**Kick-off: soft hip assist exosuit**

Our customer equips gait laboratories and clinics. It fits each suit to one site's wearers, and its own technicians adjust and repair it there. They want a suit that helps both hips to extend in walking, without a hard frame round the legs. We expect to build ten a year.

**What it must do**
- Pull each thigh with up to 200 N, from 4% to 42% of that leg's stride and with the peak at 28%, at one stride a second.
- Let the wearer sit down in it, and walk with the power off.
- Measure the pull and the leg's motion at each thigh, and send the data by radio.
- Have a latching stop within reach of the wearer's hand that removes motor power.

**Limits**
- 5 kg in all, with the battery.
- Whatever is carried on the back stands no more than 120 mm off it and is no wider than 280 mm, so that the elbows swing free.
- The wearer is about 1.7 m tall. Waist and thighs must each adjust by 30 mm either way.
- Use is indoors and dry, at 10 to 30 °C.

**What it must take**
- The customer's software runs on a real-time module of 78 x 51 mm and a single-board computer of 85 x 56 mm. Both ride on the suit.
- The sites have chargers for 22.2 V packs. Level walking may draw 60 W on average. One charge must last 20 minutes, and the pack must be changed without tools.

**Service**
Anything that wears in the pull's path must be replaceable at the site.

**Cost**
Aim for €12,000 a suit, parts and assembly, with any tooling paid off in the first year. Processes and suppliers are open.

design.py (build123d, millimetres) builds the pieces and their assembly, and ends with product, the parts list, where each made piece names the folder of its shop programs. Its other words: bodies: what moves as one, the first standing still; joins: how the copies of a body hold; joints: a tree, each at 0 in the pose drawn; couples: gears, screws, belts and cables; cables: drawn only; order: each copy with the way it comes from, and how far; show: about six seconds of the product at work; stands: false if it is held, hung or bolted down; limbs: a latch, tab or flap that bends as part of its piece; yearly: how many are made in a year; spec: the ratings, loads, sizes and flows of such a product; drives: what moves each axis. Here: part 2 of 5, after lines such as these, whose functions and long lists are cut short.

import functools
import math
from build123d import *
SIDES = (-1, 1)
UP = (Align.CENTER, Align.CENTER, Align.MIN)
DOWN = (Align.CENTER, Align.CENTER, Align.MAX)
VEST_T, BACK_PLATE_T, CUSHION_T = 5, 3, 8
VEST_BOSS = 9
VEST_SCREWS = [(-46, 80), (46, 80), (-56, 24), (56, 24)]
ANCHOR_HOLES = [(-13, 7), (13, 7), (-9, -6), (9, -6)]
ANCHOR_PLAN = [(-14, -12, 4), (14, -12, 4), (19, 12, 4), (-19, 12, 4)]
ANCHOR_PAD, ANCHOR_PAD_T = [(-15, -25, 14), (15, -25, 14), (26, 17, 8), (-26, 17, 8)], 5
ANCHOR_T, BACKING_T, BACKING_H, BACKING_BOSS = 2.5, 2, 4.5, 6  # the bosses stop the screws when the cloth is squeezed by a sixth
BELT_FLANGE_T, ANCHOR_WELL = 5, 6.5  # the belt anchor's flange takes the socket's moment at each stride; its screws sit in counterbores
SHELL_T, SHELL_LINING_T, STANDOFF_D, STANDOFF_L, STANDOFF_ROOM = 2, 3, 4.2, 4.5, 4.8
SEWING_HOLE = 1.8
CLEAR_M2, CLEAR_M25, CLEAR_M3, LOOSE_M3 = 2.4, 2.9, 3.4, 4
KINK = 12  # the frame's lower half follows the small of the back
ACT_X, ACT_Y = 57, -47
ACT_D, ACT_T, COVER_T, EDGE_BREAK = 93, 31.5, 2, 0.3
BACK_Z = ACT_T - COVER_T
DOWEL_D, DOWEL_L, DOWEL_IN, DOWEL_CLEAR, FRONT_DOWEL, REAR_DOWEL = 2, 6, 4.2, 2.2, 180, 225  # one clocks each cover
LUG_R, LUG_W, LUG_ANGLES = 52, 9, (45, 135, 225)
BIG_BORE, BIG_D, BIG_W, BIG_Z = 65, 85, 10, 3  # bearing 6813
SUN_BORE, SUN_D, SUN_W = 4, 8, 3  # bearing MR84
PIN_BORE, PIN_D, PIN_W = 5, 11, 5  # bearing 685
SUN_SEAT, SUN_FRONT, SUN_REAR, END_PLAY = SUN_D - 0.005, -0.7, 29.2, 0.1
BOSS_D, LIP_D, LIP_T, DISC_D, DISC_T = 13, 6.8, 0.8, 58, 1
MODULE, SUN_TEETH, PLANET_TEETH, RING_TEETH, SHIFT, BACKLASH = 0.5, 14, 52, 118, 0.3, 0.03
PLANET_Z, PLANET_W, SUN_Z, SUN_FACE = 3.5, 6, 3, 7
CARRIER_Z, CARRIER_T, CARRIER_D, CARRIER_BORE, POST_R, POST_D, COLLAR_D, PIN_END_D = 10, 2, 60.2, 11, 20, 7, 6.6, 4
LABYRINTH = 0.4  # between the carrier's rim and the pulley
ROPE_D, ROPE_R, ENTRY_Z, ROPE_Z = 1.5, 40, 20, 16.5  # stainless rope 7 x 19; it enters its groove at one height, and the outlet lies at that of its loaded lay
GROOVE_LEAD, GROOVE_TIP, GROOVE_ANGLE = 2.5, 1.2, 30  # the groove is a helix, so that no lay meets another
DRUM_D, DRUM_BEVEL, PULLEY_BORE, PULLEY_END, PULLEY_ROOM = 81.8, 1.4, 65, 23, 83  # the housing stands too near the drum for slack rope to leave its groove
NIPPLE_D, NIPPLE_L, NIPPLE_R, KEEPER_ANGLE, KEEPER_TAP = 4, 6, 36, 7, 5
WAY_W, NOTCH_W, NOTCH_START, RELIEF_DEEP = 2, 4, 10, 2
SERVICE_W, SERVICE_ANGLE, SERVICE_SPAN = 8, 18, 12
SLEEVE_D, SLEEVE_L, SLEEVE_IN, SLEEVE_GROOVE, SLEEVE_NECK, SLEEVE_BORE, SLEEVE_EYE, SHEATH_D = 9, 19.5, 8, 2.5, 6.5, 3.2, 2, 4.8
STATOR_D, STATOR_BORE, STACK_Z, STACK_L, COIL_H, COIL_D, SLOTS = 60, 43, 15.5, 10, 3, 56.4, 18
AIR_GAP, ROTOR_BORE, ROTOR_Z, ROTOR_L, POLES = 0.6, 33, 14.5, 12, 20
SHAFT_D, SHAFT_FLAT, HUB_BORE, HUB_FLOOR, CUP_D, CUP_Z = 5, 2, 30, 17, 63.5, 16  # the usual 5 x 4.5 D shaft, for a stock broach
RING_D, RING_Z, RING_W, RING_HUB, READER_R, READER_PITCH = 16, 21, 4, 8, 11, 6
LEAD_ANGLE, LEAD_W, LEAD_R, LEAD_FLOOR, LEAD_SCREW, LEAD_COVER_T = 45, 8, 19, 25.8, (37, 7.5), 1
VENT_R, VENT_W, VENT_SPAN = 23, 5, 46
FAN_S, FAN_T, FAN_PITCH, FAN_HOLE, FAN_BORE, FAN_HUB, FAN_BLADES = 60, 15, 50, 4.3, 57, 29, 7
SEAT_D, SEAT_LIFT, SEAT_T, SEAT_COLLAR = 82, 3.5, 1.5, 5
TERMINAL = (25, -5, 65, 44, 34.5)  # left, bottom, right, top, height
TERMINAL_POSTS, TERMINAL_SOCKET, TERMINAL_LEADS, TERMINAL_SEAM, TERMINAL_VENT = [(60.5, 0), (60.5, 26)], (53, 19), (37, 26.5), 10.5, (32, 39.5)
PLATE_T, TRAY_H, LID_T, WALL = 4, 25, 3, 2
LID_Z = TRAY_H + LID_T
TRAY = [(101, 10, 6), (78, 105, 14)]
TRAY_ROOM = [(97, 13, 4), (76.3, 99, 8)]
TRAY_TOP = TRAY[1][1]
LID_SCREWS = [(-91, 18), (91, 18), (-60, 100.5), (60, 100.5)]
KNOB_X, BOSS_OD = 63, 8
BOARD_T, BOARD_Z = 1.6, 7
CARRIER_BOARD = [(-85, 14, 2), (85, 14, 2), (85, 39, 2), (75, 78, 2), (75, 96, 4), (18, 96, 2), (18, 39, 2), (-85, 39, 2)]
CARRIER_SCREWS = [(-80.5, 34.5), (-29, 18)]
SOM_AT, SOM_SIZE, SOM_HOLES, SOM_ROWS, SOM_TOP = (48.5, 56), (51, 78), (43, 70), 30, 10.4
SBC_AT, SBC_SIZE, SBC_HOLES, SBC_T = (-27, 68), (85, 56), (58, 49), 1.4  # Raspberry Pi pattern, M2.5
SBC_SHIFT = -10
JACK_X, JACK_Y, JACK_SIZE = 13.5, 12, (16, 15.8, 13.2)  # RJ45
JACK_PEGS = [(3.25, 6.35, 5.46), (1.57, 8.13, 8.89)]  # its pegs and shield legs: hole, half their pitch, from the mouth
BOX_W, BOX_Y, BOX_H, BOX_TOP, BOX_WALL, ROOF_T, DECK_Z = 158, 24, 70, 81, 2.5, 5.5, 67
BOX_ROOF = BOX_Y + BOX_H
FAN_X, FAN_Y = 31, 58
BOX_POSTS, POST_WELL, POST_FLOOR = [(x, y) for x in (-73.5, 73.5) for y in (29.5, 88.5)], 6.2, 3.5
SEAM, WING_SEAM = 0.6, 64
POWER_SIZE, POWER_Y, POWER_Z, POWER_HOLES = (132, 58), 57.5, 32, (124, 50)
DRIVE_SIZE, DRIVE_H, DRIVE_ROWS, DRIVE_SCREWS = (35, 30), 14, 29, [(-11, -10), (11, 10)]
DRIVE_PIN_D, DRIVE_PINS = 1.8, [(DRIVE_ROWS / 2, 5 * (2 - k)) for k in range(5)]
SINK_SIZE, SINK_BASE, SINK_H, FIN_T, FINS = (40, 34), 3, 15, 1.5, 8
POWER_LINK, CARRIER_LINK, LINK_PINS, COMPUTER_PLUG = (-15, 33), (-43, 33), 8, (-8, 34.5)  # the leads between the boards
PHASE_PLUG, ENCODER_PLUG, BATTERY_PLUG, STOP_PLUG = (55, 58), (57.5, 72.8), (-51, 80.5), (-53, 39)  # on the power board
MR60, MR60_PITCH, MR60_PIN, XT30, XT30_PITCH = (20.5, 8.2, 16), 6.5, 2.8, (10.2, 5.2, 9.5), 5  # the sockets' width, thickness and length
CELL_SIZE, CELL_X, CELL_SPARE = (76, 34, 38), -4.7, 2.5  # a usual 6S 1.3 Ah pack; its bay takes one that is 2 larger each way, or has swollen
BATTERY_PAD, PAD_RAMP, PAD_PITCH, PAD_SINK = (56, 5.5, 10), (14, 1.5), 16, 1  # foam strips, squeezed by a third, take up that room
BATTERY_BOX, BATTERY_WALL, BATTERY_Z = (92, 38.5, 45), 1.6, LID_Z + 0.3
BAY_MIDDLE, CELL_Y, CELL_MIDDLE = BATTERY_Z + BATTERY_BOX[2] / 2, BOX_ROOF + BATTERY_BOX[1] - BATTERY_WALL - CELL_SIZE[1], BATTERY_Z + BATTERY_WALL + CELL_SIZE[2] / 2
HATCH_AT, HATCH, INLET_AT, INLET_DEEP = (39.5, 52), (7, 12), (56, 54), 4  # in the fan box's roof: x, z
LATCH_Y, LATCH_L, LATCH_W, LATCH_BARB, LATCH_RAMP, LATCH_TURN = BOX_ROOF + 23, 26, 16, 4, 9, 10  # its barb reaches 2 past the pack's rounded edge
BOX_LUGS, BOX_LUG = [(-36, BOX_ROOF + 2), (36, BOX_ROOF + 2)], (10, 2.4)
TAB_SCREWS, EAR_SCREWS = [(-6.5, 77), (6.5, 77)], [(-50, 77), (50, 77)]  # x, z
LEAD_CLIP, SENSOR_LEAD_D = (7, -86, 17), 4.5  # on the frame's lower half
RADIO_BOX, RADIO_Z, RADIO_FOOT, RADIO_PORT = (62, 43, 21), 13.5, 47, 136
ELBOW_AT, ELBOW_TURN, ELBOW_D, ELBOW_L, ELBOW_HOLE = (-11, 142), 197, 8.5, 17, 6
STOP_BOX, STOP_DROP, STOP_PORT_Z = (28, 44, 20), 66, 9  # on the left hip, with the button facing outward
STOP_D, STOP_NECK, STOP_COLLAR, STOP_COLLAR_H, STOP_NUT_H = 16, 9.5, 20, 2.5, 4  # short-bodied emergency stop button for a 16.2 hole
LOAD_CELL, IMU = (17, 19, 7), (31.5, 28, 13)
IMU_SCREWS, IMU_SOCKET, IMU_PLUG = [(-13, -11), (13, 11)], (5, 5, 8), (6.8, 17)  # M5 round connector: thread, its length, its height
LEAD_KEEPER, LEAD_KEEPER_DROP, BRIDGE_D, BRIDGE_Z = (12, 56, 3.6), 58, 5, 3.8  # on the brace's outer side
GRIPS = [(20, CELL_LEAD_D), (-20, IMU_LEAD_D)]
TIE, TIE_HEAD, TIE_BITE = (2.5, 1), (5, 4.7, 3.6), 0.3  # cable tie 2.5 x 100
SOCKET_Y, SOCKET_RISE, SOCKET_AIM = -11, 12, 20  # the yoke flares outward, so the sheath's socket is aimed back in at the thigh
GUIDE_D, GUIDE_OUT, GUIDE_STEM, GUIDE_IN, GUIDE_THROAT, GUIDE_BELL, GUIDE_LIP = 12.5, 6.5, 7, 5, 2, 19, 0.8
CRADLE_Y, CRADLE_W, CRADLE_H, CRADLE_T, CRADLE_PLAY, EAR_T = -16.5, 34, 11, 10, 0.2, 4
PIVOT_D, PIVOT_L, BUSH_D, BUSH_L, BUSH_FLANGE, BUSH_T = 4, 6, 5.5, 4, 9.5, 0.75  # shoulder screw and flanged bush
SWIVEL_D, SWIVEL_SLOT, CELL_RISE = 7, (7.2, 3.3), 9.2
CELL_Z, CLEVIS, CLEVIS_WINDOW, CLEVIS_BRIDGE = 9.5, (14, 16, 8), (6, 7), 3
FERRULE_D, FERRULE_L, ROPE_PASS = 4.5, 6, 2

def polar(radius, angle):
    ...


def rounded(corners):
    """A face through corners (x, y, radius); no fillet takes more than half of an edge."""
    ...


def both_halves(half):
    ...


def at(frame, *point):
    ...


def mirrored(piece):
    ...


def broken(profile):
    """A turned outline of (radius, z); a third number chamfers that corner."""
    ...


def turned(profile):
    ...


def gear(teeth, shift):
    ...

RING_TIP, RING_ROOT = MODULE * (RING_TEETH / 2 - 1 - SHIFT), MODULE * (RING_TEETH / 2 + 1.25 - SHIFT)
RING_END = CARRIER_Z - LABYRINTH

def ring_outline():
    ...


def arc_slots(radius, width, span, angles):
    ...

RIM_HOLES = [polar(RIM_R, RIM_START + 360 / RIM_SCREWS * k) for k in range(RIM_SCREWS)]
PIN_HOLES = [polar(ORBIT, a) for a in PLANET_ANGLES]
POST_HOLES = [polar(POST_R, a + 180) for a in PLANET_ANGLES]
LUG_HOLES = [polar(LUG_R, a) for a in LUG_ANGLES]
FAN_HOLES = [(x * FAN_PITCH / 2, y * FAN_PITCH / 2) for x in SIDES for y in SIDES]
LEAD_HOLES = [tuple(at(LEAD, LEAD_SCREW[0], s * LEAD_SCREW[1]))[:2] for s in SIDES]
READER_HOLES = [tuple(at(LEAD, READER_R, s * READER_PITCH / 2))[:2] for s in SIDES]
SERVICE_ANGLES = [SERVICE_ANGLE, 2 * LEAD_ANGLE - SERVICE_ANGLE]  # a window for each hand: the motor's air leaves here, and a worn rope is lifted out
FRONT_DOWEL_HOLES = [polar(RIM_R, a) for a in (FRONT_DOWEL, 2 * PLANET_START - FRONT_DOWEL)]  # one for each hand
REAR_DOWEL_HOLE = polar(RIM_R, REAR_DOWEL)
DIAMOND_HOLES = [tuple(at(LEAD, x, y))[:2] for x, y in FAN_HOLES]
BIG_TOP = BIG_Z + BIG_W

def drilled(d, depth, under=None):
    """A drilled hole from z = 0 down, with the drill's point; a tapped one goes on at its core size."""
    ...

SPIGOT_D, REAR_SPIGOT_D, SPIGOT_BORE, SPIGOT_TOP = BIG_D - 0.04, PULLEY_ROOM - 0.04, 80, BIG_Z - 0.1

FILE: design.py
FRONT_FLOOR, REAR_FLOOR = SUN_FRONT - END_PLAY, SUN_REAR + SUN_W + END_PLAY
CSK_M3 = 6.72


def front_cover_outline():
    with BuildSketch() as outline:
        Circle(ACT_D / 2)
        for angle in LUG_ANGLES:
            SlotCenterPoint(polar(LUG_R - 5, angle), polar(LUG_R, angle), LUG_W)
        fillet([v for v in outline.vertices() if abs(math.hypot(v.X, v.Y) - ACT_D / 2) < 0.01 and abs(v.Y) > 1], 4.5)
    return outline.sketch


def make_front_cover():
    outline = front_cover_outline()
    spigot = turned([(SPIGOT_BORE / 2, COVER_T), (SPIGOT_D / 2, COVER_T), (SPIGOT_D / 2, SPIGOT_TOP, 0.3), (SPIGOT_BORE / 2, SPIGOT_TOP)])
    seat = turned([(0, -3), (LIP_D / 2, -3), (LIP_D / 2, FRONT_FLOOR), (SUN_SEAT / 2, FRONT_FLOOR), (SUN_SEAT / 2, COVER_T - 0.3), (SUN_D / 2 + 0.3, COVER_T), (0, COVER_T)])
    with BuildPart() as cover:
        with BuildSketch():
            add(outline)
        extrude(amount=COVER_T)
        Cylinder(DISC_D / 2, DISC_T, align=DOWN)
        Cylinder(BOSS_D / 2, LIP_T - FRONT_FLOOR, align=DOWN)
        add(spigot)
        add(seat, mode=Mode.SUBTRACT)
        with BuildSketch():
            for holes, d in ((RIM_HOLES, CLEAR_M2), (LUG_HOLES, CLEAR_M3), (PIN_HOLES, PIN_END_D), (FRONT_DOWEL_HOLES, DOWEL_CLEAR)):
                with Locations(*holes):
                    Circle(d / 2)
        extrude(amount=COVER_T, both=True, mode=Mode.SUBTRACT)
        with Locations(*[Location((x, y, -DISC_T), (180, 0, 0)) for x, y in POST_HOLES]):
            CounterSinkHole(CLEAR_M3 / 2, CSK_M3 / 2, DISC_T + COVER_T, 90)
    return cover.part


REAR_SPIGOT_Z = BACK_Z - 1.6
STACK_TOP, CUP_BORE = STACK_Z + STACK_L, STATOR_D + 0.05  # the stator is bonded in its cup
BOTTOM_INSIDE = [(CUP_BORE / 2, CUP_Z, 0.3), (CUP_BORE / 2, STACK_TOP), (COIL_D / 2 + 0.8, STACK_TOP), (COIL_D / 2 + 0.8, BACK_Z), (SUN_SEAT / 2, BACK_Z, 0.3),
                 (SUN_SEAT / 2, REAR_FLOOR), (LIP_D / 2, REAR_FLOOR), (LIP_D / 2, REAR_FLOOR + LIP_T)]
BOTTOM_OUTSIDE = [(BOSS_D / 2, REAR_FLOOR + LIP_T, EDGE_BREAK), (BOSS_D / 2, ACT_T), (ACT_D / 2, ACT_T, EDGE_BREAK), (ACT_D / 2, BACK_Z), (REAR_SPIGOT_D / 2, BACK_Z),
                  (REAR_SPIGOT_D / 2, REAR_SPIGOT_Z, 0.3), (CUP_D / 2, REAR_SPIGOT_Z), (CUP_D / 2, CUP_Z, 0.3)]
VENT_ANGLES = [LEAD_ANGLE + 90 * k for k in (1, 2, 3)]


def lead_slot():
    with BuildSketch() as slot:
        SlotCenterPoint(polar(LEAD_R + 20, LEAD_ANGLE), polar(LEAD_R, LEAD_ANGLE), LEAD_W)
    return slot.sketch


def make_bottom_cover():
    body, vents, slot = turned(BOTTOM_INSIDE + BOTTOM_OUTSIDE), arc_slots(VENT_R, VENT_W, VENT_SPAN, VENT_ANGLES), lead_slot()
    windows = arc_slots(NIPPLE_R, SERVICE_W, SERVICE_SPAN, SERVICE_ANGLES)
    with BuildPart() as cover:
        add(body)
        with BuildSketch(Plane.XY.offset(LEAD_FLOOR)):
            add(slot)
            add(vents)
            add(windows)
            for holes, d in ((RIM_HOLES + READER_HOLES, CLEAR_M2), (LEAD_HOLES, 2), (DIAMOND_HOLES, 3), ([REAR_DOWEL_HOLE], DOWEL_CLEAR)):
                with Locations(*holes):
                    Circle(d / 2)
        extrude(amount=ACT_T - LEAD_FLOOR, mode=Mode.SUBTRACT)
    return cover.part


def lead_cover_outline():
    with BuildSketch() as outline:
        add(rounded([(14.5, -6, 2), (33, -12, 3), (44, -12, 2), (46, 0, 40), (44, 12, 2), (33, 12, 3), (14.5, 6, 2)]))
        with Locations(*[(LEAD_SCREW[0], s * LEAD_SCREW[1]) for s in SIDES]):
            Circle(CLEAR_M2 / 2, mode=Mode.SUBTRACT)
    return outline.sketch


def make_lead_cover():
    outline = lead_cover_outline()
    with BuildPart() as cover:
        extrude(outline, LEAD_COVER_T)
    return cover.part


GROOVE_D = 2 * ROPE_R - ROPE_D
PULLEY_SEAT, PULLEY_SHOULDER = BIG_BORE + 0.02, 69
DRUM_Z = BIG_TOP + 0.5
PULLEY_OUTSIDE = [(PULLEY_SEAT / 2, BIG_Z, 0.4), (PULLEY_SEAT / 2, BIG_TOP), (PULLEY_SHOULDER / 2, BIG_TOP), (PULLEY_SHOULDER / 2, DRUM_Z), (GROOVE_D / 2 - 0.2, DRUM_Z),
                  (DRUM_D / 2, DRUM_Z + DRUM_BEVEL), (DRUM_D / 2, PULLEY_END - DRUM_BEVEL), (GROOVE_D / 2 - 0.2, PULLEY_END)]
PULLEY_INSIDE = [(PULLEY_BORE / 2, PULLEY_END, 0.3), (PULLEY_BORE / 2, ROTOR_Z + 0.5), (CARRIER_D / 2 + LABYRINTH, ROTOR_Z + 0.5), (CARRIER_D / 2 + LABYRINTH, RING_END),
                 (RING_TIP, RING_END), (RING_TIP, BIG_Z)]
NIPPLE_Z, WAY_Z, NOTCH_R = ENTRY_Z - NIPPLE_L / 2, ENTRY_Z - ROPE_D / 2, PULLEY_ROOM / 2
# The rope leaves its nipple on an arc of half the pulley's radius, which runs into the groove without a corner
NIPPLE_LEAD = math.degrees(math.acos(NIPPLE_R / ROPE_R))
KEEPER_HOLE = polar(NIPPLE_R, KEEPER_ANGLE)
RELIEF = ((PULLEY_BORE / 2 - 1, 0), (NIPPLE_R + NIPPLE_D / 2 + 0.1, 0))  # tweezers grip the nipple here


def rope_way():
    """The middle line of the rope's way, and that of the notch in the drum through which it is laid in."""
    return [CenterArc(polar(ROPE_R / 2, -NIPPLE_LEAD), (ROPE_R - ROPE_D + WAY_W) / 2, NIPPLE_LEAD, -2 * NIPPLE_LEAD).edge(),
            CenterArc((0, 0), NOTCH_R, -NOTCH_START, NOTCH_START - NIPPLE_LEAD).edge()]


def groove_turn():
    """One turn of the rope's groove, right-handed, from its middle at z = 0."""
    floor, mouth = GROOVE_D / 2, PULLEY_ROOM / 2
    half = GROOVE_TIP / 2 + (mouth - floor) * math.tan(math.radians(GROOVE_ANGLE / 2))
    with BuildPart() as turn:
        with BuildLine() as helix:
            Helix(GROOVE_LEAD, GROOVE_LEAD, ROPE_R)
        with BuildSketch(Plane.XZ):
            Polygon((floor, -GROOVE_TIP / 2), (mouth, -half), (mouth, half), (floor, GROOVE_TIP / 2), align=None)
        sweep(path=helix.wire(), is_frenet=True)
    return turn.part


@functools.cache
def make_right_pulley():
    body, turn, keeper_hole = turned(PULLEY_OUTSIDE + PULLEY_INSIDE), groove_turn(), drilled(3, KEEPER_TAP, (2.5, KEEPER_TAP + 0.8))
    arcs = rope_way()
    with BuildPart() as pulley:
        add(body)
        for k in range(-3, 2):  # the groove runs out at both ends of the drum
            with Locations(Location((0, 0, ENTRY_Z + k * GROOVE_LEAD), -NIPPLE_LEAD)):
                add(turn, mode=Mode.SUBTRACT)
        with BuildSketch(Plane.XY.offset(BIG_Z)):
            Polygon(*ring_outline(), align=None)
        extrude(amount=RING_END - BIG_Z, mode=Mode.SUBTRACT)
        with Locations((NIPPLE_R, 0, NIPPLE_Z)):
            Cylinder(NIPPLE_D / 2 + 0.05, PULLEY_END - NIPPLE_Z, align=UP, mode=Mode.SUBTRACT)
        for arc, width in zip(arcs, (WAY_W, NOTCH_W)):
            with BuildSketch(Plane.XY.offset(WAY_Z)):
                SlotArc(arc, width)
            extrude(amount=PULLEY_END - WAY_Z, mode=Mode.SUBTRACT)
        with BuildSketch(Plane.XY.offset(PULLEY_END)):
            SlotCenterPoint((Vector(RELIEF[0]) + Vector(RELIEF[1])) / 2, RELIEF[1], WAY_W)
        extrude(amount=-RELIEF_DEEP, mode=Mode.SUBTRACT)
        with Locations((*KEEPER_HOLE, PULLEY_END)):  # this screw's flange lies over the nipple
            add(keeper_hole, mode=Mode.SUBTRACT)
    return pulley.part


def make_left_pulley():
    return mirrored(make_right_pulley())


JOURNAL_D = SUN_BORE - 0.01  # the bearings are pressed in the covers, and the shaft slips into them
HUB_SEAT_D, RING_SEAT_D, CENTRE_D = SHAFT_D + 0.03, SHAFT_D - 0.03, 2
SUN_TOP, SUN_END = SUN_Z + SUN_FACE, SUN_REAR + SUN_W
SUN_STEPS = [(JOURNAL_D, SUN_FRONT, SUN_FRONT + SUN_W), (SHAFT_D, SUN_FRONT + SUN_W, SUN_Z), (HUB_SEAT_D, SUN_TOP, HUB_FLOOR),
             (RING_SEAT_D, HUB_FLOOR, SUN_REAR), (JOURNAL_D, SUN_REAR, SUN_END)]  # diameter, from, to


def make_sun_shaft():
    teeth = gear(SUN_TEETH, SHIFT)
    with BuildPart() as shaft:
        for d, start, end in SUN_STEPS:
            with Locations((0, 0, start)):
                Cylinder(d / 2, end - start, align=UP)
        ends = shaft.edges().filter_by(GeomType.CIRCLE).group_by(Axis.Z)
        chamfer(ends[0] + ends[-1], 0.3)
        with Locations((0, 0, SUN_END)):  # a 4 mm mandrel stands in this centre, and guides the stator's cover down over the magnets
            Cone(0, CENTRE_D / 2, CENTRE_D / 2, align=DOWN, mode=Mode.SUBTRACT)
        with Locations((SHAFT_FLAT, 0, SUN_TOP)):  # drives the hub when heat has eased its press fit
            Box(1, SHAFT_D, SUN_REAR - SUN_TOP, align=(Align.MIN, Align.CENTER, Align.MIN), mode=Mode.SUBTRACT)
        with BuildSketch(Plane.XY.offset(SUN_Z)):
            add(teeth)
        extrude(amount=SUN_FACE)
    return shaft.part


PLANET_SEAT, PLANET_LIP = PIN_D - 0.01, 9.5


def make_planet():
    teeth = gear(PLANET_TEETH, -SHIFT)
    bore = turned([(0, 0), (PLANET_SEAT / 2 + 0.3, 0), (PLANET_SEAT / 2, 0.3), (PLANET_SEAT / 2, PIN_W), (PLANET_LIP / 2, PIN_W), (PLANET_LIP / 2, PLANET_W), (0, PLANET_W)])
    with BuildPart() as planet:
        with BuildSketch():
            add(teeth)
        extrude(amount=PLANET_W)
        add(bore, mode=Mode.SUBTRACT)
    return planet.part


PIN_PRESS, PIN_SLIP, PIN_START, PIN_END = PIN_END_D + 0.03, PIN_BORE - 0.02, 0.2 - DISC_T, CARRIER_Z + CARRIER_T - 0.2
PIN_PROFILE = [(0, PIN_START), (PIN_PRESS / 2, PIN_START, 0.3), (PIN_PRESS / 2, COVER_T), (COLLAR_D / 2, COVER_T), (COLLAR_D / 2, PLANET_Z),
               (PIN_SLIP / 2, PLANET_Z), (PIN_SLIP / 2, PIN_END, 0.3), (0, PIN_END)]


def make_planet_pin():
    return turned(PIN_PROFILE)


BOSS_Z = PLANET_Z + PIN_W + 0.1


def make_carrier():  # its plate shuts the gears off from the motor's air; they run in 2 g of synthetic EP grease, NLGI 2
    with BuildPart() as carrier:
        with Locations((0, 0, CARRIER_Z)):
            Cylinder(CARRIER_D / 2, CARRIER_T, align=UP)
            with Locations(*POST_HOLES):
                Cylinder(POST_D / 2, CARRIER_Z - COVER_T, align=DOWN)
            with Locations(*PIN_HOLES):
                Cylinder(COLLAR_D / 2, CARRIER_Z - BOSS_Z, align=DOWN)
        with BuildSketch():
            Circle(CARRIER_BORE / 2)
            for holes, d in ((POST_HOLES, 3), (PIN_HOLES, PIN_BORE)):
                with Locations(*holes):
                    Circle(d / 2)
        extrude(amount=CARRIER_Z + CARRIER_T, mode=Mode.SUBTRACT)
    return carrier.part


MAGNET_SEAT, HUB_FLANGE, HUB_NOSE, HUB_WEB, HUB_END = ROTOR_BORE - 0.04, 36, 10, ROTOR_Z - 1.5, ROTOR_Z + ROTOR_L
HUB_OUTSIDE = [(HUB_NOSE / 2, SUN_TOP), (HUB_NOSE / 2, HUB_WEB), (HUB_FLANGE / 2, HUB_WEB), (HUB_FLANGE / 2, ROTOR_Z), (MAGNET_SEAT / 2, ROTOR_Z), (MAGNET_SEAT / 2, HUB_END, 0.3)]
HUB_PILOT, HUB_MOUTH = 4, SHAFT_D + 0.6
HUB_INSIDE = [(HUB_BORE / 2, HUB_END), (HUB_BORE / 2, HUB_FLOOR), (HUB_PILOT / 2, HUB_FLOOR), (HUB_PILOT / 2, SUN_TOP, (HUB_MOUTH - HUB_PILOT) / 2)]


def hub_hole():
    with BuildSketch() as hole:
        Circle(SHAFT_D / 2)
        split(bisect_by=Plane.YZ.offset(SHAFT_FLAT), keep=Keep.BOTTOM)
    return hole.sketch


def make_rotor_hub():
    blank, hole = turned(HUB_OUTSIDE + HUB_INSIDE), hub_hole()
    with BuildPart() as hub:
        add(blank)
        extrude(hole, HUB_END, mode=Mode.SUBTRACT)
    return hub.part


def make_fan_seat():
    with BuildPart() as seat:
        with Locations((0, 0, SEAT_LIFT)):
            Cylinder(SEAT_D / 2, SEAT_T, align=UP)
        with BuildSketch(Plane.XY.offset(SEAT_LIFT)):  # a collar round the fan's foot, open at its lead
            RectangleRounded(FAN_S + 4.6, FAN_S + 4.6, 6.5)
        extrude(amount=SEAT_T + SEAT_COLLAR)
        with BuildSketch(Plane.XY.offset(SEAT_LIFT + SEAT_T)):
            RectangleRounded(FAN_S + 0.6, FAN_S + 0.6, 4.5)
            with Locations((0, -FAN_S / 2)):
                Rectangle(7, 8)
        extrude(amount=SEAT_COLLAR, mode=Mode.SUBTRACT)
        with Locations(*FAN_HOLES):  # the air leaves between the feet
            Cylinder(4.5, SEAT_LIFT, align=UP)
            Cylinder(CLEAR_M3 / 2, SEAT_LIFT + SEAT_T, align=UP, mode=Mode.SUBTRACT)
        Cylinder(FAN_BORE / 2, SEAT_LIFT + SEAT_T, align=UP, mode=Mode.SUBTRACT)
    return seat.part


INSERT_M3, INSERT_M25, INSERT_M2, INSERT_L = 4, 3.5, 3, 4  # holes for heat-set inserts
GX_HOLE = 12.2  # GX12 panel socket


@functools.cache
def make_right_terminal_box():
    left, bottom, right, top, height = TERMINAL
    with BuildPart() as box:
        with BuildSketch():
            add(rounded([(left, bottom, 0), (right, bottom, 2), (right, top, 2), (left, top, 1)]))
        extrude(amount=height)
        chamfer(box.faces().sort_by(Axis.Z)[-1].edges(), 0.6)
        with Locations((left + WALL, bottom + WALL)):
            Box(right - left - 2 * WALL, top - bottom - 2 * WALL, height - WALL, align=Align.MIN, mode=Mode.SUBTRACT)
        with Locations(*TERMINAL_POSTS):
            Cylinder(BOSS_OD / 2, 8, align=UP)
            Cylinder(INSERT_M3 / 2, 6, align=UP, mode=Mode.SUBTRACT)
        Cylinder(ACT_D / 2 + 0.5, height, align=UP, mode=Mode.SUBTRACT)
        with Locations(Rot(0, 0, LUG_ANGLES[0]) * Pos(LUG_R - 5, 0)):  # room for the cover's lug
            Box(5, 20, COVER_T + 0.5, align=UP, mode=Mode.SUBTRACT)
        with BuildSketch(Plane.XZ.offset(-top)):
            with Locations(TERMINAL_SOCKET):
                Circle(GX_HOLE / 2)
            with Locations(TERMINAL_LEADS):
                RectangleRounded(14.5, 6.2, 1.5)  # the phase leads pass here, and then get their plug
        extrude(amount=WALL, mode=Mode.SUBTRACT)
        with Locations((right, TERMINAL_SEAM, height)):
            Box(2 * SEAM, SEAM, 2 * height, mode=Mode.SUBTRACT)
            Box(right, SEAM, 2 * SEAM, mode=Mode.SUBTRACT)
        with Locations((*TERMINAL_VENT, height)):
            Cylinder(1.25, WALL, align=DOWN, mode=Mode.SUBTRACT)
    return box.part


def make_left_terminal_box():
    return mirrored(make_right_terminal_box())


# ---- Back module
def grid(centre, pitch):
    return [(centre[0] + x * pitch[0] / 2, centre[1] + y * pitch[1] / 2) for x in SIDES for y in SIDES]


SBC_SCREWS = grid((SBC_AT[0] + SBC_SHIFT, SBC_AT[1]), SBC_HOLES)
SOM_SCREWS = grid(SOM_AT, SOM_HOLES)
POWER_SCREWS = grid((0, POWER_Y), POWER_HOLES)
BOX_FAN_HOLES = [hole for side in SIDES for hole in grid((side * FAN_X, FAN_Y), (FAN_PITCH, FAN_PITCH))]
UPWARD, DOWNWARD = Rot(-90, 0, 0), Rot(90, 0, 0)
OVER = Rot(180, 0, 0)
RADIO_LEAD = (-54, 17)


def on_plate(side, x, y):
    return (side * (ACT_X + x), ACT_Y + y)


def make_back_frame():
    tray, room = rounded(both_halves(TRAY)), rounded(both_halves(TRAY_ROOM))
    tilt = Plane(Rot(KINK, 0, 0))
    with BuildPart() as frame:
        extrude(tray, TRAY_H)
        extrude(Pos(0, 0, PLATE_T) * room, TRAY_H, mode=Mode.SUBTRACT)
        Box(2 * TRAY_ROOM[0][0], TRAY[0][1] + 1, PLATE_T, align=(Align.CENTER, Align.MIN, Align.MIN))
        with BuildSketch(tilt):  # the plate that carries both actuators
            with Locations((0, 3)):
                Rectangle(2 * ACT_X, 3 - ACT_Y + ACT_D / 2 + 1.5, align=(Align.CENTER, Align.MAX))
                Rectangle(2 * TRAY_ROOM[0][0] - 2, 20, align=(Align.CENTER, Align.MAX))
            with Locations((0, ACT_Y + (TERMINAL[1] + TERMINAL[3]) / 2)):
                RectangleRounded(2 * (ACT_X + TERMINAL[2]) - 1, TERMINAL[3] - TERMINAL[1] - 1, 2)
            with Locations(*[on_plate(side, 0, 0) for side in SIDES]):
                Circle(ACT_D / 2 - 0.5)
                Circle(DISC_D / 2 + 0.3, mode=Mode.SUBTRACT)  # pilot for the front cover
            for holes, d in ((RIM_HOLES, 5), (LUG_HOLES, INSERT_M3)):
                with Locations(*[on_plate(side, *hole) for side in SIDES for hole in holes]):
                    Circle(d / 2, mode=Mode.SUBTRACT)
        extrude(amount=PLATE_T)
        with Locations(*[tilt.location * Pos(*on_plate(side, *post)) * OVER for side in SIDES for post in TERMINAL_POSTS]):
            CounterSinkHole(CLEAR_M3 / 2, CSK_M3 / 2, PLATE_T, 90)
        with BuildSketch(Plane(tilt.location * Pos(0, *LEAD_CLIP[1:]) * DOWNWARD)):  # grips the sensor leads and the stop button's, so that they don't hang on their ends
            with Locations((0, 3)):
                Rectangle(2 * (LEAD_CLIP[0] + SENSOR_LEAD_D), LEAD_CLIP[2], align=(Align.CENTER, Align.MAX))
            for x, d in ((-LEAD_CLIP[0], SENSOR_LEAD_D), (0, SMALL_BUSH[-1]), (LEAD_CLIP[0], SENSOR_LEAD_D)):
                with Locations((x, 0)):
                    Circle(d / 2 - 0.15, mode=Mode.SUBTRACT)
                    Rectangle(d - 1.2, 3, align=(Align.CENTER, Align.MIN), mode=Mode.SUBTRACT)
        extrude(amount=7, both=True)
        with Locations(*LID_SCREWS):
            Cylinder(BOSS_OD / 2, TRAY_H, align=UP)
            with Locations((0, 0, TRAY_H)):
                Cylinder(INSERT_M3 / 2, INSERT_L + 2.5, align=DOWN, mode=Mode.SUBTRACT)
        with Locations(*SBC_SCREWS, *SOM_SCREWS, *CARRIER_SCREWS):
            Cylinder(3.2, BOARD_Z, align=UP)
            with Locations((0, 0, BOARD_Z)):
                Cylinder(INSERT_M25 / 2, INSERT_L + 1.5, align=DOWN, mode=Mode.SUBTRACT)
        with Locations(*VEST_SCREWS):  # through the vest, so that the back plate is clamped on nylon
            Cylinder(VEST_BOSS / 2, VEST_T, align=DOWN)
            Cylinder(CLEAR_M3 / 2, VEST_T, align=DOWN, mode=Mode.SUBTRACT)
            Cylinder(INSERT_M3 / 2, PLATE_T, align=UP, mode=Mode.SUBTRACT)
        with Locations(*[(side * JACK_X, TRAY[0][1], BOARD_Z + 1) for side in SIDES]):  # the sensor sockets look down through these
            Box(JACK_SIZE[0] + 1.5, 8, TRAY_H, align=UP, mode=Mode.SUBTRACT)
        with Locations(*[Pos(side * KNOB_X, TRAY_TOP, 12) * UPWARD for side in SIDES]):  # ties for loose leads
            Cylinder(3, 4, align=UP)
            with Locations((0, 0, 4)):
                Sphere(3)
        with Locations(*[Pos(side * RADIO_FOOT, TRAY_TOP, RADIO_Z) * UPWARD for side in SIDES]):
            Cylinder(INSERT_M3 / 2, INSERT_L + 2.5, align=DOWN, mode=Mode.SUBTRACT)
        with Locations(Pos(RADIO_LEAD[0], TRAY_TOP, RADIO_LEAD[1] + 3) * UPWARD):
            Cylinder(2.5, 7, align=DOWN, mode=Mode.SUBTRACT)
        with Locations(*[(side * 88, 34 + 9 * k, 16) for side in SIDES for k in range(5)]):  # vents
            Box(22, 3, 11, mode=Mode.SUBTRACT)
    return frame.part


def make_frame_lid():
    outline = rounded(both_halves(TRAY))
    with BuildPart() as lid:
        extrude(outline, LID_T)
        chamfer(lid.faces().sort_by(Axis.Z)[-1].edges(), 1)
        with Locations(*POWER_SCREWS):
            Cylinder(3.5, POWER_Z - TRAY_H, align=UP)
            with Locations((0, 0, POWER_Z - TRAY_H)):
                Cylinder(INSERT_M25 / 2, INSERT_L + 1.5, align=DOWN, mode=Mode.SUBTRACT)
        with BuildSketch():
            with Locations(*LID_SCREWS):
                Circle(LOOSE_M3 / 2)
            with Locations(POWER_LINK):
                RectangleRounded(24, 11, 2)
            with Locations(*BOX_LUGS):
                Rectangle(BOX_LUG[0] + 1, BOX_LUG[1] + 0.5)
            with Locations((0, 70)):  # the fans' air also reaches the computers
                with GridLocations(12, 0, 9, 1):
                    SlotOverall(22, 4, rotation=90)
        extrude(amount=LID_T, mode=Mode.SUBTRACT)
        with Locations(*[(x, y, LID_T) for x, y in BOX_POSTS]):
            Cylinder(BOSS_OD / 2, INSERT_L + 1.5, align=DOWN)
            Cylinder(INSERT_M3 / 2, INSERT_L + 1.5, align=DOWN, mode=Mode.SUBTRACT)
    return lid.part


ENCODER_PORT, PHASE_PORT, FAN_PORT, STOP_PORT, SWITCH_AT = (76.5, 58), (PHASE_PLUG[1], POWER_Z + BOARD_T + MR60[1] / 2), (-17, 52), (-59, 47), (0, 50)  # along the wall, and z
ENCODER_BUSHES = [Location((side * BOX_W / 2, *ENCODER_PORT), (0, side * 90, 0)) for side in SIDES]

STOP_BUSH, STOP_ENTRY = Pos(STOP_PORT[0], BOX_Y, STOP_PORT[1]) * DOWNWARD, Pos(0, -STOP_BOX[1] / 2, STOP_PORT_Z) * DOWNWARD
SWITCH_HOLE = 15
BIG_BUSH, SMALL_BUSH = (10, 9, 2, 13, 5.6, 14, 5), (8, 7.3, 1.6, 11, 4.8, 12, 3.8)  # hole, flats, panel, head, its height, length, cord


def bush_hole(hole, flats, panel, *_):
    """The hole for a strain relief bushing, from a wall's outside at z = 0; the wall is thinned round it."""
    with BuildPart() as room:
        Cylinder(hole / 2, panel, align=DOWN)
        Box(hole, flats, 2 * panel, mode=Mode.INTERSECT)
        with Locations((0, 0, -panel)):
            Cylinder(hole / 2 + 1.5, 1, align=DOWN)
    return room.part


def make_fan_box():
    room_h, recess = BOX_H - BOX_WALL - ROOF_T, (2 * FAN_X + FAN_S + 1, FAN_S + 1)
    big, small = bush_hole(*BIG_BUSH), bush_hole(*SMALL_BUSH)
    with BuildPart() as box:
        with BuildSketch(Plane.XY.offset(LID_Z)):
            with Locations((0, BOX_Y + BOX_H / 2)):
                RectangleRounded(BOX_W, BOX_H, 2)
        extrude(amount=BOX_TOP - LID_Z)
        chamfer(box.faces().sort_by(Axis.Z)[-1].edges(), 1)
        with Locations((0, BOX_Y + BOX_WALL, LID_Z)):
            Box(BOX_W - 2 * BOX_WALL, room_h, DECK_Z - BOX_WALL - LID_Z, align=(Align.CENTER, Align.MIN, Align.MIN), mode=Mode.SUBTRACT)
            with Locations(*[(side * (BOX_W + recess[0]) / 4, 0) for side in SIDES]):  # the wings beside the fans are hollow too
                Box((BOX_W - recess[0]) / 2 - 2 * BOX_WALL, room_h, BOX_TOP - BOX_WALL - LID_Z, align=(Align.CENTER, Align.MIN, Align.MIN), mode=Mode.SUBTRACT)
        with Locations((0, FAN_Y, DECK_Z)):
            Box(*recess, BOX_TOP, align=UP, mode=Mode.SUBTRACT)
        with Locations(*[(x, y, DECK_Z) for x, y in BOX_FAN_HOLES]):
            Cylinder(BOSS_OD / 2, 6, align=DOWN)
            Cylinder(INSERT_M3 / 2, 6, align=DOWN, mode=Mode.SUBTRACT)
        with Locations(*[(side * FAN_X, FAN_Y, DECK_Z) for side in SIDES]):
            Cylinder(FAN_BORE / 2, BOX_WALL, align=DOWN, mode=Mode.SUBTRACT)
        with Locations(*[(x, y, BOX_TOP) for x, y in BOX_POSTS]):  # it is screwed on from outside, and lifts off on its leads
            Cylinder(POST_WELL / 2 + 1.3, BOX_TOP - LID_Z, align=DOWN)
            CounterBoreHole(LOOSE_M3 / 2, POST_WELL / 2, BOX_TOP - LID_Z - POST_FLOOR, BOX_TOP - LID_Z)
        with Locations(*[(side * WING_SEAM, y, BOX_TOP) for side in SIDES for y in (BOX_Y, BOX_ROOF)]):  # the wings' seams, with notches for cable ties
            Box(5, 3, 5, mode=Mode.SUBTRACT)
            Box(SEAM, 2 * SEAM, 2 * BOX_TOP, mode=Mode.SUBTRACT)
            Box(SEAM, BOX_H, 2 * SEAM, mode=Mode.SUBTRACT)
        with Locations(*[(side * BOX_W / 2, PHASE_PORT[0], PHASE_PORT[1] + MR60[1] / 2 + 0.8) for side in SIDES]):  # it comes down over the motors' plugs
            Box(2 * BOX_WALL, MR60[0] + 2, BOX_TOP, align=DOWN, mode=Mode.SUBTRACT)
        with BuildSketch(Plane.XZ.offset(-BOX_Y)):  # underside: air outlets, main switch, leads
            with Locations(*[(side * (26 + 6 * k), 50) for side in SIDES for k in range(5)]):
                SlotOverall(20, 3, rotation=90)
            with Locations(SWITCH_AT):
                Circle(SWITCH_HOLE / 2)
            with Locations(FAN_PORT):
                Circle(4.5)
        extrude(amount=-BOX_WALL, mode=Mode.SUBTRACT)
        with Locations(*ENCODER_BUSHES):
            add(big, mode=Mode.SUBTRACT)
        with Locations(STOP_BUSH):
            add(small, mode=Mode.SUBTRACT)
        with BuildSketch(Plane.XZ.offset(-BOX_ROOF)):
            with Locations(HATCH_AT):  # for the fuse's leads
                RectangleRounded(*HATCH, 2)
            with Locations(INLET_AT):
                SlotCenterToCenter(XT30_PITCH, 3.6, rotation=90)
        extrude(amount=6, mode=Mode.SUBTRACT)
        with Locations((INLET_AT[0], BOX_ROOF, INLET_AT[1])):  # the battery is plugged in outside, beside its box
            Box(XT30[1] + 0.3, 2 * INLET_DEEP, XT30[0] + 0.3, mode=Mode.SUBTRACT)
        with Locations(*[(CELL_X, BOX_ROOF, CELL_MIDDLE + s * PAD_PITCH / 2) for s in SIDES]):
            Box(BATTERY_PAD[0] + 1, 2 * PAD_SINK, BATTERY_PAD[2] + 1, mode=Mode.SUBTRACT)
        with Locations(*[Pos(x, BOX_ROOF, z) * UPWARD for x, z in TAB_SCREWS + EAR_SCREWS]):  # the inserts' holes run through into the fans' recess
            Cylinder(INSERT_M25 / 2, ROOF_T, align=DOWN, mode=Mode.SUBTRACT)
    return box.part


LEAD_PORT, TAB_T, TAB_W = (29, 32), 2.5, 8.5  # the port passes the pack's plug, and a finger that pushes the pack out
LATCH_X = CELL_X - CELL_SIZE[0] / 2 - 0.3


def make_battery_box():  # the pack slides in from the left, over a latch that a finger presses aside
    width, height, depth = BATTERY_BOX
    with BuildPart() as box:
        with Locations((0, BOX_ROOF, BATTERY_Z)):
            Box(width, height, depth, align=(Align.CENTER, Align.MIN, Align.MIN))
        chamfer(box.faces().sort_by(Axis.Y)[-1].edges(), 1)
        with Locations((-BATTERY_WALL, BOX_ROOF, BAY_MIDDLE)):
            Box(width, 2 * (height - BATTERY_WALL), depth - 2 * BATTERY_WALL, mode=Mode.SUBTRACT)
        with Locations((LATCH_X + CELL_SIZE[0] + CELL_SPARE, BOX_ROOF + LEAD_PORT[0], BAY_MIDDLE)):  # end stop for the pack
            Box(2, height - BATTERY_WALL - LEAD_PORT[0], depth - 2 * BATTERY_WALL, align=(Align.MIN, Align.MIN, Align.CENTER))
        with BuildSketch(Plane.XY.offset(BATTERY_Z)):
            with Locations((LATCH_X, LATCH_Y)), GridLocations(0, LATCH_W + 1, 1, 2):
                SlotOverall(2 * LATCH_L, 1)
        extrude(amount=BATTERY_WALL, mode=Mode.SUBTRACT)
        with BuildSketch(Plane.XZ.offset(-LATCH_Y)):
            with Locations((LATCH_X, BATTERY_Z)):
                Polygon((0, 0), (0, BATTERY_WALL + LATCH_BARB), (-1, BATTERY_WALL + LATCH_BARB), (-LATCH_RAMP, BATTERY_WALL), (-LATCH_RAMP, 0), align=None)
        extrude(amount=LATCH_W / 2, both=True)
        with Locations(*[(x, y, BATTERY_Z) for x, y in BOX_LUGS]):  # these hook into the lid
            Box(*BOX_LUG, LID_T, align=DOWN)
        with BuildSketch(Plane.XZ.offset(-BOX_ROOF)):
            with Locations((0, BATTERY_Z + depth - BATTERY_WALL + TAB_W / 2)):
                RectangleRounded(26, TAB_W, 1.5)
                with Locations(*[(x - side * 1.5, 0) for side, (x, _) in zip(SIDES, EAR_SCREWS)]):
                    RectangleRounded(11, TAB_W, 1.5)
            with Locations(*TAB_SCREWS, *EAR_SCREWS):
                Circle(CLEAR_M25 / 2 + 0.1, mode=Mode.SUBTRACT)
        extrude(amount=-TAB_T)
        with Locations((29, BOX_ROOF, BATTERY_Z + depth)):  # the balance lead is reached here
            Box(12, 7, 6, mode=Mode.SUBTRACT)
        with BuildSketch(Plane.YZ.offset(width / 2)):
            with Locations((BOX_ROOF, BAY_MIDDLE)):
                RectangleRounded(2 * LEAD_PORT[0], LEAD_PORT[1], 3)
        extrude(amount=-BATTERY_WALL, mode=Mode.SUBTRACT)
    return box.part


FOOT_T, FOOT_W, SMA_HOLE = 6, 13, 6.5


def make_radio_box():
    width, height, depth = RADIO_BOX
    with BuildPart() as box:
        with Locations((0, TRAY_TOP, RADIO_Z)):
            Box(width, height, depth, align=(Align.CENTER, Align.MIN, Align.CENTER))
        fillet(box.faces().sort_by(Axis.Y)[-1].edges(), 1.5)
        with BuildSketch(Plane.XZ.offset(-TRAY_TOP)):
            with Locations((0, RADIO_Z)):
                SlotCenterToCenter(2 * RADIO_FOOT, FOOT_W)
                with GridLocations(2 * RADIO_FOOT, 0, 2, 1):
                    Circle(CLEAR_M3 / 2, mode=Mode.SUBTRACT)
        extrude(amount=-FOOT_T)
        with Locations((0, TRAY_TOP, RADIO_Z)):
            Box(width - 2 * WALL, height - WALL, depth - 2 * WALL, align=(Align.CENTER, Align.MIN, Align.CENTER), mode=Mode.SUBTRACT)
        for side, d, rise in ((-1, GX_HOLE, 0), (1, SMA_HOLE, 4)):
            with Locations((side * width / 2, RADIO_PORT + rise, RADIO_Z)):
                Cylinder(d / 2, 3 * WALL, rotation=(0, 90, 0), mode=Mode.SUBTRACT)
        with Locations((*ELBOW_AT, RADIO_Z + depth / 2)):
            Cylinder(ELBOW_HOLE / 2, WALL, align=DOWN, mode=Mode.SUBTRACT)
    return box.part


FIN_PITCH = (SINK_SIZE[0] - FIN_T) / (FINS - 1)


def make_heat_sink():
    with BuildPart() as sink:
        Box(*SINK_SIZE, SINK_BASE, align=UP)
        with GridLocations(FIN_PITCH, 0, FINS, 1):
            Box(FIN_T, SINK_SIZE[1], SINK_H, align=UP)
        with Locations(*DRIVE_SCREWS):
            Cylinder(CLEAR_M2 / 2, SINK_BASE, align=UP, mode=Mode.SUBTRACT)
    return sink.part


def bare_board(outline, holes):
    with BuildPart() as board:
        with BuildSketch():
            add(outline)
            for d, places in holes.items():
                with Locations(*places):
                    Circle(d / 2, mode=Mode.SUBTRACT)
        extrude(amount=BOARD_T)
    return board.part


POWER_BOARD = [(x * POWER_SIZE[0] / 2, POWER_Y + y * POWER_SIZE[1] / 2, 2) for x, y in ((-1, -1), (1, -1), (1, 1), (-1, 1))]


def make_power_board():
    phases = [(side * PHASE_PLUG[0], PHASE_PLUG[1] + k * MR60_PITCH) for side in SIDES for k in (-1, 0, 1)]
    return bare_board(rounded(POWER_BOARD), {2.7: POWER_SCREWS, MR60_PIN: phases, DRIVE_PIN_D: [(side * (FAN_X + x), FAN_Y + y) for side in SIDES for x, y in DRIVE_PINS]})


def make_carrier_board():
    jacks = {d: [(side * JACK_X + s * x, JACK_Y + y) for side in SIDES for s in SIDES] for d, x, y in JACK_PEGS}
    return bare_board(rounded(CARRIER_BOARD), {2.7: SOM_SCREWS + CARRIER_SCREWS, **jacks})


# ---- On the belt and the braces; x across, y up, z off the cloth
def make_front_anchor():
    outline = rounded(ANCHOR_PLAN)
    with BuildPart() as plate:
        extrude(outline, ANCHOR_T)
        with Locations(*ANCHOR_HOLES):
            Cylinder(CLEAR_M3 / 2, ANCHOR_T, align=UP, mode=Mode.SUBTRACT)
    return plate.part


def make_backing_plate():
    outline = rounded(ANCHOR_PLAN)
    with BuildPart() as plate:
        extrude(outline, BACKING_T)
        with Locations(*ANCHOR_HOLES):
            Cylinder(BACKING_BOSS / 2, BACKING_H, align=UP)
            Cylinder(1.5, BACKING_H, align=UP, mode=Mode.SUBTRACT)
    return plate.part


def make_anchor_pad():  # lies between each backing plate and the wearer
    outline = rounded(ANCHOR_PAD)
    with BuildPart() as pad:
        extrude(outline, ANCHOR_PAD_T)
    return pad.part


SOCKET_W, SOCKET_L, SOCKET_H, SOCKET_REACH = 18, 14, 18.5, 20
SOCKET_SCREW_Y = 1.5 * SLEEVE_GROOVE - SLEEVE_IN
SOCKET_FOOT = Pos(0, SOCKET_Y, ANCHOR_T) * Rot(SOCKET_AIM, 0, 0)
SOCKET = SOCKET_FOOT * Pos(0, 0, SOCKET_RISE)  # at the socket's mouth, y toward the sheath
SOCKET_ROOT = SOCKET_FOOT * Pos(0, 0, (BELT_FLANGE_T - ANCHOR_T) / math.cos(math.radians(SOCKET_AIM)))  # where the socket's face meets the flange
SOCKET_TOP = at(SOCKET_FOOT, 0, 0, SOCKET_H).Z


def belt_anchor_outline():
    with BuildSketch() as outline:
        add(rounded(both_halves([(SOCKET_W / 2, SOCKET_Y - SOCKET_REACH, 0), (SOCKET_W / 2, SOCKET_Y - 0.5, 4.5), (14.5, -8, 3), ANCHOR_PLAN[2]])))
    return outline.sketch


def make_belt_anchor():
    outline, socket = belt_anchor_outline(), drilled(SLEEVE_D + 0.1, SLEEVE_IN)
    with BuildPart() as anchor:
        extrude(outline, SOCKET_TOP)
        with Locations(SOCKET_ROOT.position, SOCKET_ROOT):
            Box(50, 30, 30, align=(Align.CENTER, Align.MIN, Align.MIN), mode=Mode.SUBTRACT)
        split(bisect_by=Plane(SOCKET_FOOT * Pos(0, 0, SOCKET_H)), keep=Keep.BOTTOM)
        split(bisect_by=Plane(SOCKET * Pos(0, -SOCKET_L) * UPWARD))
        with Locations((0, 0, BELT_FLANGE_T)), Locations(*ANCHOR_HOLES):
            CounterBoreHole(CLEAR_M3 / 2, ANCHOR_WELL / 2, BELT_FLANGE_T - ANCHOR_T, BELT_FLANGE_T)
        with Locations(SOCKET * UPWARD):  # the sheath's sleeve seats from above, and the rope's guide from below
            add(socket, mode=Mode.SUBTRACT)
        with Locations(SOCKET * Pos(0, -SOCKET_L) * DOWNWARD):
            CounterSinkHole(GUIDE_STEM / 2, GUIDE_STEM / 2 + 0.3, SOCKET_L, 90)
        with Locations(SOCKET * Location((0, SOCKET_SCREW_Y, 0), (0, -90, 0))):
            Cylinder(1.5, SOCKET_W / 2, align=UP, mode=Mode.SUBTRACT)
    return anchor.part


# The guide's bell is one arc from the throat, which runs into a rounded lip; points are (radius, z)
GUIDE_PRESS = GUIDE_STEM + 0.03
BELL_CENTRE, BELL_START = (GUIDE_THROAT / 2 + GUIDE_BELL, -GUIDE_IN), (GUIDE_THROAT / 2, -GUIDE_IN)
BELL_ANGLE = math.degrees(math.asin((GUIDE_IN + GUIDE_OUT - GUIDE_LIP) / (GUIDE_BELL - GUIDE_LIP)))
BELL_END, LIP_CENTRE = (tuple(Vector(BELL_CENTRE) + polar(r, 180 - BELL_ANGLE))[:2] for r in (GUIDE_BELL, GUIDE_BELL - GUIDE_LIP))
LIP_END = (LIP_CENTRE[0], GUIDE_OUT)


def make_rope_guide():  # a hard, polished trumpet: its throat keeps the rope off the liner's end, and on its bell the bare rope follows the thigh by 36 degrees any way
    outside = broken([LIP_END, (GUIDE_D / 2, GUIDE_OUT, 0.3), (GUIDE_D / 2, 0, 1.5), (GUIDE_PRESS / 2, 0), (GUIDE_PRESS / 2, -GUIDE_IN, 0.3), BELL_START])
    with BuildPart() as guide:
        with BuildSketch(Plane.XZ):
            with BuildLine():
                Polyline(outside)
                RadiusArc(BELL_START, BELL_END, GUIDE_BELL)
                RadiusArc(BELL_END, LIP_END, GUIDE_LIP)
            make_face()
        revolve(axis=Axis.Z)
    return guide.part


# The load cell stands on a universal joint, so that the rope lines it up: the cradle swings between the anchor's ears, and the swivel pin turns in the cradle
EAR_X, EAR_H = CRADLE_W / 2 + CRADLE_PLAY + BUSH_T, CELL_Z + CRADLE_T / 2


def thigh_anchor_outline():
    half, foot = EAR_X + EAR_T, CRADLE_Y - CRADLE_H / 2
    return rounded([(-half, foot, 1.5), (half, foot, 1.5), (half, 0, 10), *ANCHOR_PLAN[2:], (-half, 0, 10)])


def make_thigh_anchor():
    outline = thigh_anchor_outline()
    with BuildPart() as anchor:
        extrude(outline, EAR_H)
        with BuildSketch(Plane.XY.offset(ANCHOR_T)):  # two ears are left for the cradle
            Rectangle(2 * EAR_X, 60)
            with Locations((0, CRADLE_Y + CRADLE_H / 2)):
                Rectangle(60, 30, align=(Align.CENTER, Align.MIN))
        extrude(amount=EAR_H, mode=Mode.SUBTRACT)
        with Locations(*ANCHOR_HOLES):
            Cylinder(CLEAR_M3 / 2, ANCHOR_T, align=UP, mode=Mode.SUBTRACT)
        with Locations((0, CRADLE_Y, CELL_Z)):
            Cylinder(BUSH_D / 2, 60, rotation=(0, 90, 0), mode=Mode.SUBTRACT)
    return anchor.part


CRADLE_TAP = 9


def make_cell_cradle():
    end_hole = drilled(3, CRADLE_TAP, (2.5, CRADLE_TAP + 1.5))
    with BuildPart() as cradle:  # z is the line of pull
        Box(CRADLE_W, CRADLE_T, CRADLE_H)
        fillet(cradle.edges().filter_by(Axis.Z), 1)
        Cylinder(SWIVEL_D / 2, CRADLE_T, rotation=(90, 0, 0), mode=Mode.SUBTRACT)
        with BuildSketch():  # the cell's stud swings in this slot, and so keeps the pin in
            SlotOverall(*SWIVEL_SLOT)
        extrude(amount=CRADLE_H / 2, mode=Mode.SUBTRACT)
        with Locations(*[Location((side * CRADLE_W / 2, 0, 0), (0, side * 90, 0)) for side in SIDES]):
            add(end_hole, mode=Mode.SUBTRACT)
    return cradle.part


SWIVEL_PIN = SWIVEL_D - 0.05


def make_swivel_pin():
    with BuildPart() as pin:  # y is the line of pull
        Cylinder(SWIVEL_PIN / 2, CRADLE_T)
        chamfer(pin.edges().filter_by(GeomType.CIRCLE), 0.3)
        Cylinder(1.5, SWIVEL_D, rotation=(90, 0, 0), mode=Mode.SUBTRACT)
    return pin.part


CLEVIS_SEAT, CLEVIS_MOUTH, CLEVIS_CORNER = CLEVIS[1] - CLEVIS_BRIDGE, 3, 1.1
CLEVIS_TAP = CLEVIS_SEAT - CLEVIS_WINDOW[1]


def make_rope_clevis():  # the rope is threaded through the bridge, cut to the wearer's length, and its ferrule swaged on and drawn back into the window
    with BuildPart() as clevis:
        with BuildSketch(Plane.XY.offset(-CLEVIS[2] / 2)):
            RectangleRounded(*CLEVIS[:2], 2, align=(Align.CENTER, Align.MIN))
            with Locations((0, CLEVIS_TAP)):
                RectangleRounded(*CLEVIS_WINDOW, CLEVIS_CORNER, align=(Align.CENTER, Align.MIN), mode=Mode.SUBTRACT)
        extrude(amount=CLEVIS[2])
        with Locations(UPWARD):
            Cylinder(1.5, CLEVIS_TAP, align=UP, mode=Mode.SUBTRACT)
        with Locations(Pos(0, CLEVIS[1]) * UPWARD):
            CounterSinkHole(ROPE_PASS / 2, CLEVIS_MOUTH / 2, CLEVIS_BRIDGE, 90)
    return clevis.part


HOLDER_T = 4.5


def make_imu_holder():
    with BuildPart() as holder:
        with BuildSketch():
            RectangleRounded(IMU[0] + 4, IMU[1] + 14, 4)
            with GridLocations(5, IMU[1] + 9.5, 5, 2):  # sewn on through these
                Circle(SEWING_HOLE / 2, mode=Mode.SUBTRACT)
        extrude(amount=1.5)
        with BuildSketch():
            RectangleRounded(IMU[0] + 4, IMU[1] + 4, 3.5)
        extrude(amount=HOLDER_T + 3)
        with BuildSketch(Plane.XY.offset(HOLDER_T)):
            RectangleRounded(IMU[0] + 0.6, IMU[1] + 0.6, 2)
        extrude(amount=3, mode=Mode.SUBTRACT)
        with Locations(*IMU_SCREWS):
            Cylinder(INSERT_M2 / 2, HOLDER_T, align=UP, mode=Mode.SUBTRACT)
    return holder.part


def make_lead_keeper():  # each branch of the sensor lead is tied down on a bridge, so that a snag ends here
    width, length, height = LEAD_KEEPER
    with BuildPart() as keeper:
        with BuildSketch():
            RectangleRounded(width, length, 3)
        extrude(amount=height)
        chamfer(keeper.faces().sort_by(Axis.Z)[-1].edges(), 0.8)
        with Locations(*grid((0, 0), (5, 20)), *grid((0, 0), (5, 6))):  # sewn on through these
            Cylinder(SEWING_HOLE / 2, height, align=UP, mode=Mode.SUBTRACT)
        for y, d in GRIPS:
            with Locations((0, y, BRIDGE_Z)):
                Box(TIE[0] + 1, BRIDGE_D + 2 * (TIE[1] + 1), 2 * BRIDGE_Z, mode=Mode.SUBTRACT)
                Cylinder(BRIDGE_D / 2, width, rotation=(0, 90, 0))
                with Locations((0, 0, BRIDGE_D / 2 - d + TIE_BITE)):
                    Box(width, BRIDGE_D, BRIDGE_D, align=UP, mode=Mode.SUBTRACT)
    return keeper.part


def make_stop_box():  # open toward the belt; the button's tabs are sealed in glue-lined shrink sleeves
    (width, height, depth), port = STOP_BOX, bush_hole(*SMALL_BUSH)
    with BuildPart() as box:
        with BuildSketch():
            RectangleRounded(width, height, 8)
        extrude(amount=depth)
        fillet(box.faces().sort_by(Axis.Z)[-1].edges(), 2.5)
        with BuildSketch():
            RectangleRounded(14, height + 18, 3)
            with GridLocations(8, height + 13, 2, 2):  # sewn on through these
                Circle(SEWING_HOLE / 2, mode=Mode.SUBTRACT)
        extrude(amount=1.5)
        with BuildSketch():
            RectangleRounded(width - 2 * WALL, height - 2 * WALL, 8 - WALL)
        extrude(amount=depth - WALL, mode=Mode.SUBTRACT)
        Cylinder(STOP_D / 2 + 0.1, depth, align=UP, mode=Mode.SUBTRACT)
        with Locations(STOP_ENTRY):
            add(port, mode=Mode.SUBTRACT)
    return box.part


# ---- Bought parts, drawn simply to their sizes
def screw(d, length, head, key):
    """A screw with that outline of its head; a hexagon socket is sunk in the top."""
    top = max(point[1] for point in head)
    body = turned([(0, -length), (d / 2, -length, 0.12 * d), *head, (0, top)])
    with BuildPart() as part:
        add(body)
        with BuildSketch(Plane.XY.offset(top)):
            RegularPolygon(key / 2, 6, major_radius=False)
        extrude(amount=-0.4 * d, mode=Mode.SUBTRACT)
    return part.part


def make_cap_screw(d, length):  # ISO 4762
    r, key = {2: (1.9, 1.5), 2.5: (2.25, 2), 3: (2.75, 2.5)}[d]
    return screw(d, length, [(d / 2, 0), (r, 0), (r, 0.9 * d), (r - 0.08 * d, d)], key)


def make_button_screw(d, length):  # ISO 7380
    r, high = 0.95 * d, 0.55 * d
    return screw(d, length, [(d / 2, 0), (r, 0), (r, 0.15 * high), (0.9 * r, 0.4 * high), (0.7 * r, 0.75 * high), (0.45 * r, high)], d / 1.6)


def make_flange_screw(length):  # ISO 7380-2, M3
    return screw(3, length, [(1.5, 0), (3.45, 0), (3.45, 0.7), (2.6, 0.7), (2, 1.3), (1.3, 1.65)], 2)


def make_shoulder_screw():  # 4 x 6, M3; z = 0 is the shoulder's foot
    r = PIVOT_D / 2
    return screw(3, 7, [(1.5, -1.5), (1.1, -1.5), (1.1, 0), (r, 0, 0.12), (r, PIVOT_L - 1), (r - 0.12, PIVOT_L - 1), (r - 0.12, PIVOT_L), (3.5, PIVOT_L), (3.5, PIVOT_L + 3, 0.3)], 2)


def make_sunk_screw(length):  # ISO 10642, M3
    return screw(3, length, [(1.5, 1.5 - CSK_M3 / 2), (CSK_M3 / 2, 0)], 2)


def make_set_screw(d, length):  # ISO 4026
    return screw(d, length, [(d / 2, 0)], d / 2)


def make_stud(length):  # threaded rod, M3
    return turned([(0, 0), (1.5, 0, 0.3), (1.5, -length, 0.3), (0, -length)])


def make_dowel():  # ISO 2338
    return turned([(0, 0), (DOWEL_D / 2, 0, 0.2), (DOWEL_D / 2, DOWEL_L, 0.2), (0, DOWEL_L)])


def make_pivot_bush():  # z = 0 is the underside of its flange
    r, end = PIVOT_D / 2, BUSH_T - BUSH_L
    return turned([(r, end), (BUSH_D / 2, end, 0.3), (BUSH_D / 2, 0), (BUSH_FLANGE / 2, 0), (BUSH_FLANGE / 2, BUSH_T, 0.15), (r, BUSH_T, 0.2)])


def sleeve(bore, outer, start, end):
    return turned([(bore / 2, start), (outer / 2, start), (outer / 2, end), (bore / 2, end)])


def make_standoff():  # self-clinching, M3; z = 0 is the sheet's far face
    return sleeve(3, STANDOFF_D, 0, STANDOFF_L)


def make_insert(d, length):
    return sleeve(d, d + 1, -length, 0)


def race(bore, outer, width, play):
    """The inner ring's outside with its ball track, or the room that the rest of the bearing leaves it."""
    r, deep = (bore + 0.32 * (outer - bore)) / 2 + play, 0.06 * (outer - bore)
    return [(r, 0.25 * width), (r - deep, 0.4 * width), (r - deep, 0.6 * width), (r, 0.75 * width)]


def make_inner_ring(bore, outer, width):
    track = race(bore, outer, width, 0)
    return turned([(bore / 2, 0), (track[0][0], 0), *track, (track[0][0], width), (bore / 2, width)])


def make_outer_ring(bore, outer, width):  # with its balls and shields
    lip, track = (outer - 0.3 * (outer - bore)) / 2, race(bore, outer, width, 0.04)
    gap = track[0][0]
    return turned([(outer / 2, 0), (outer / 2, width), (lip, width), (lip, width - 0.3), (gap, width - 0.3), *track[::-1], (gap, 0.3), (lip, 0.3), (lip, 0)])


def make_stator():
    stack = sleeve(STATOR_BORE, STATOR_D, 0, STACK_L)
    with BuildPart() as stator:
        add(stack)
        with PolarLocations(STATOR_BORE / 2, SLOTS):
            Box(2.4, 1.2, STACK_L, align=UP, mode=Mode.SUBTRACT)
    return stator.part


def make_coil_ends():
    former = sleeve(STATOR_BORE + 4, COIL_D - 3, 0, 0.5)
    with BuildPart() as coils:
        with BuildSketch():
            with PolarLocations((COIL_D + STATOR_BORE) / 4, SLOTS, 180 / SLOTS):
                RectangleRounded((COIL_D - STATOR_BORE) / 2 - 1, 7, 1.5)
        extrude(amount=COIL_H)
        add(former)
    return coils.part


def make_magnet_ring():
    ring = sleeve(ROTOR_BORE, STATOR_BORE - 2 * AIR_GAP, 0, ROTOR_L)
    with BuildPart() as rotor:
        add(ring)
        with PolarLocations(STATOR_BORE / 2 - AIR_GAP, POLES):
            Box(4, 0.6, ROTOR_L, align=UP, mode=Mode.SUBTRACT)
    return rotor.part


def make_encoder_ring():  # its hub stands on the rotor hub's floor, which sets its height
    foot = HUB_FLOOR - RING_Z
    return turned([(SHAFT_D / 2, foot), (RING_HUB / 2, foot), (RING_HUB / 2, 0), (RING_D / 2, 0), (RING_D / 2, RING_W), (SHAFT_D / 2, RING_W)])


READER_H = BACK_Z - RING_Z + 0.5


def make_read_head():
    with BuildPart() as head:
        with Locations((READER_R, 0)):
            Box(5, 10.5, READER_H, align=DOWN)
            with GridLocations(0, READER_PITCH, 1, 2):
                Cylinder(1, 5.5, align=DOWN, mode=Mode.SUBTRACT)
    return head.part


def make_nipple():
    return turned([(0, 0), (NIPPLE_D / 2, 0, 0.3), (NIPPLE_D / 2, NIPPLE_L, 0.3), (0, NIPPLE_L)])


def make_rope_ferrule():  # z = 0 is the face that bears
    return turned([(0, -FERRULE_L), (FERRULE_D / 2, -FERRULE_L, 0.4), (FERRULE_D / 2, 0, 0.4), (0, 0)])
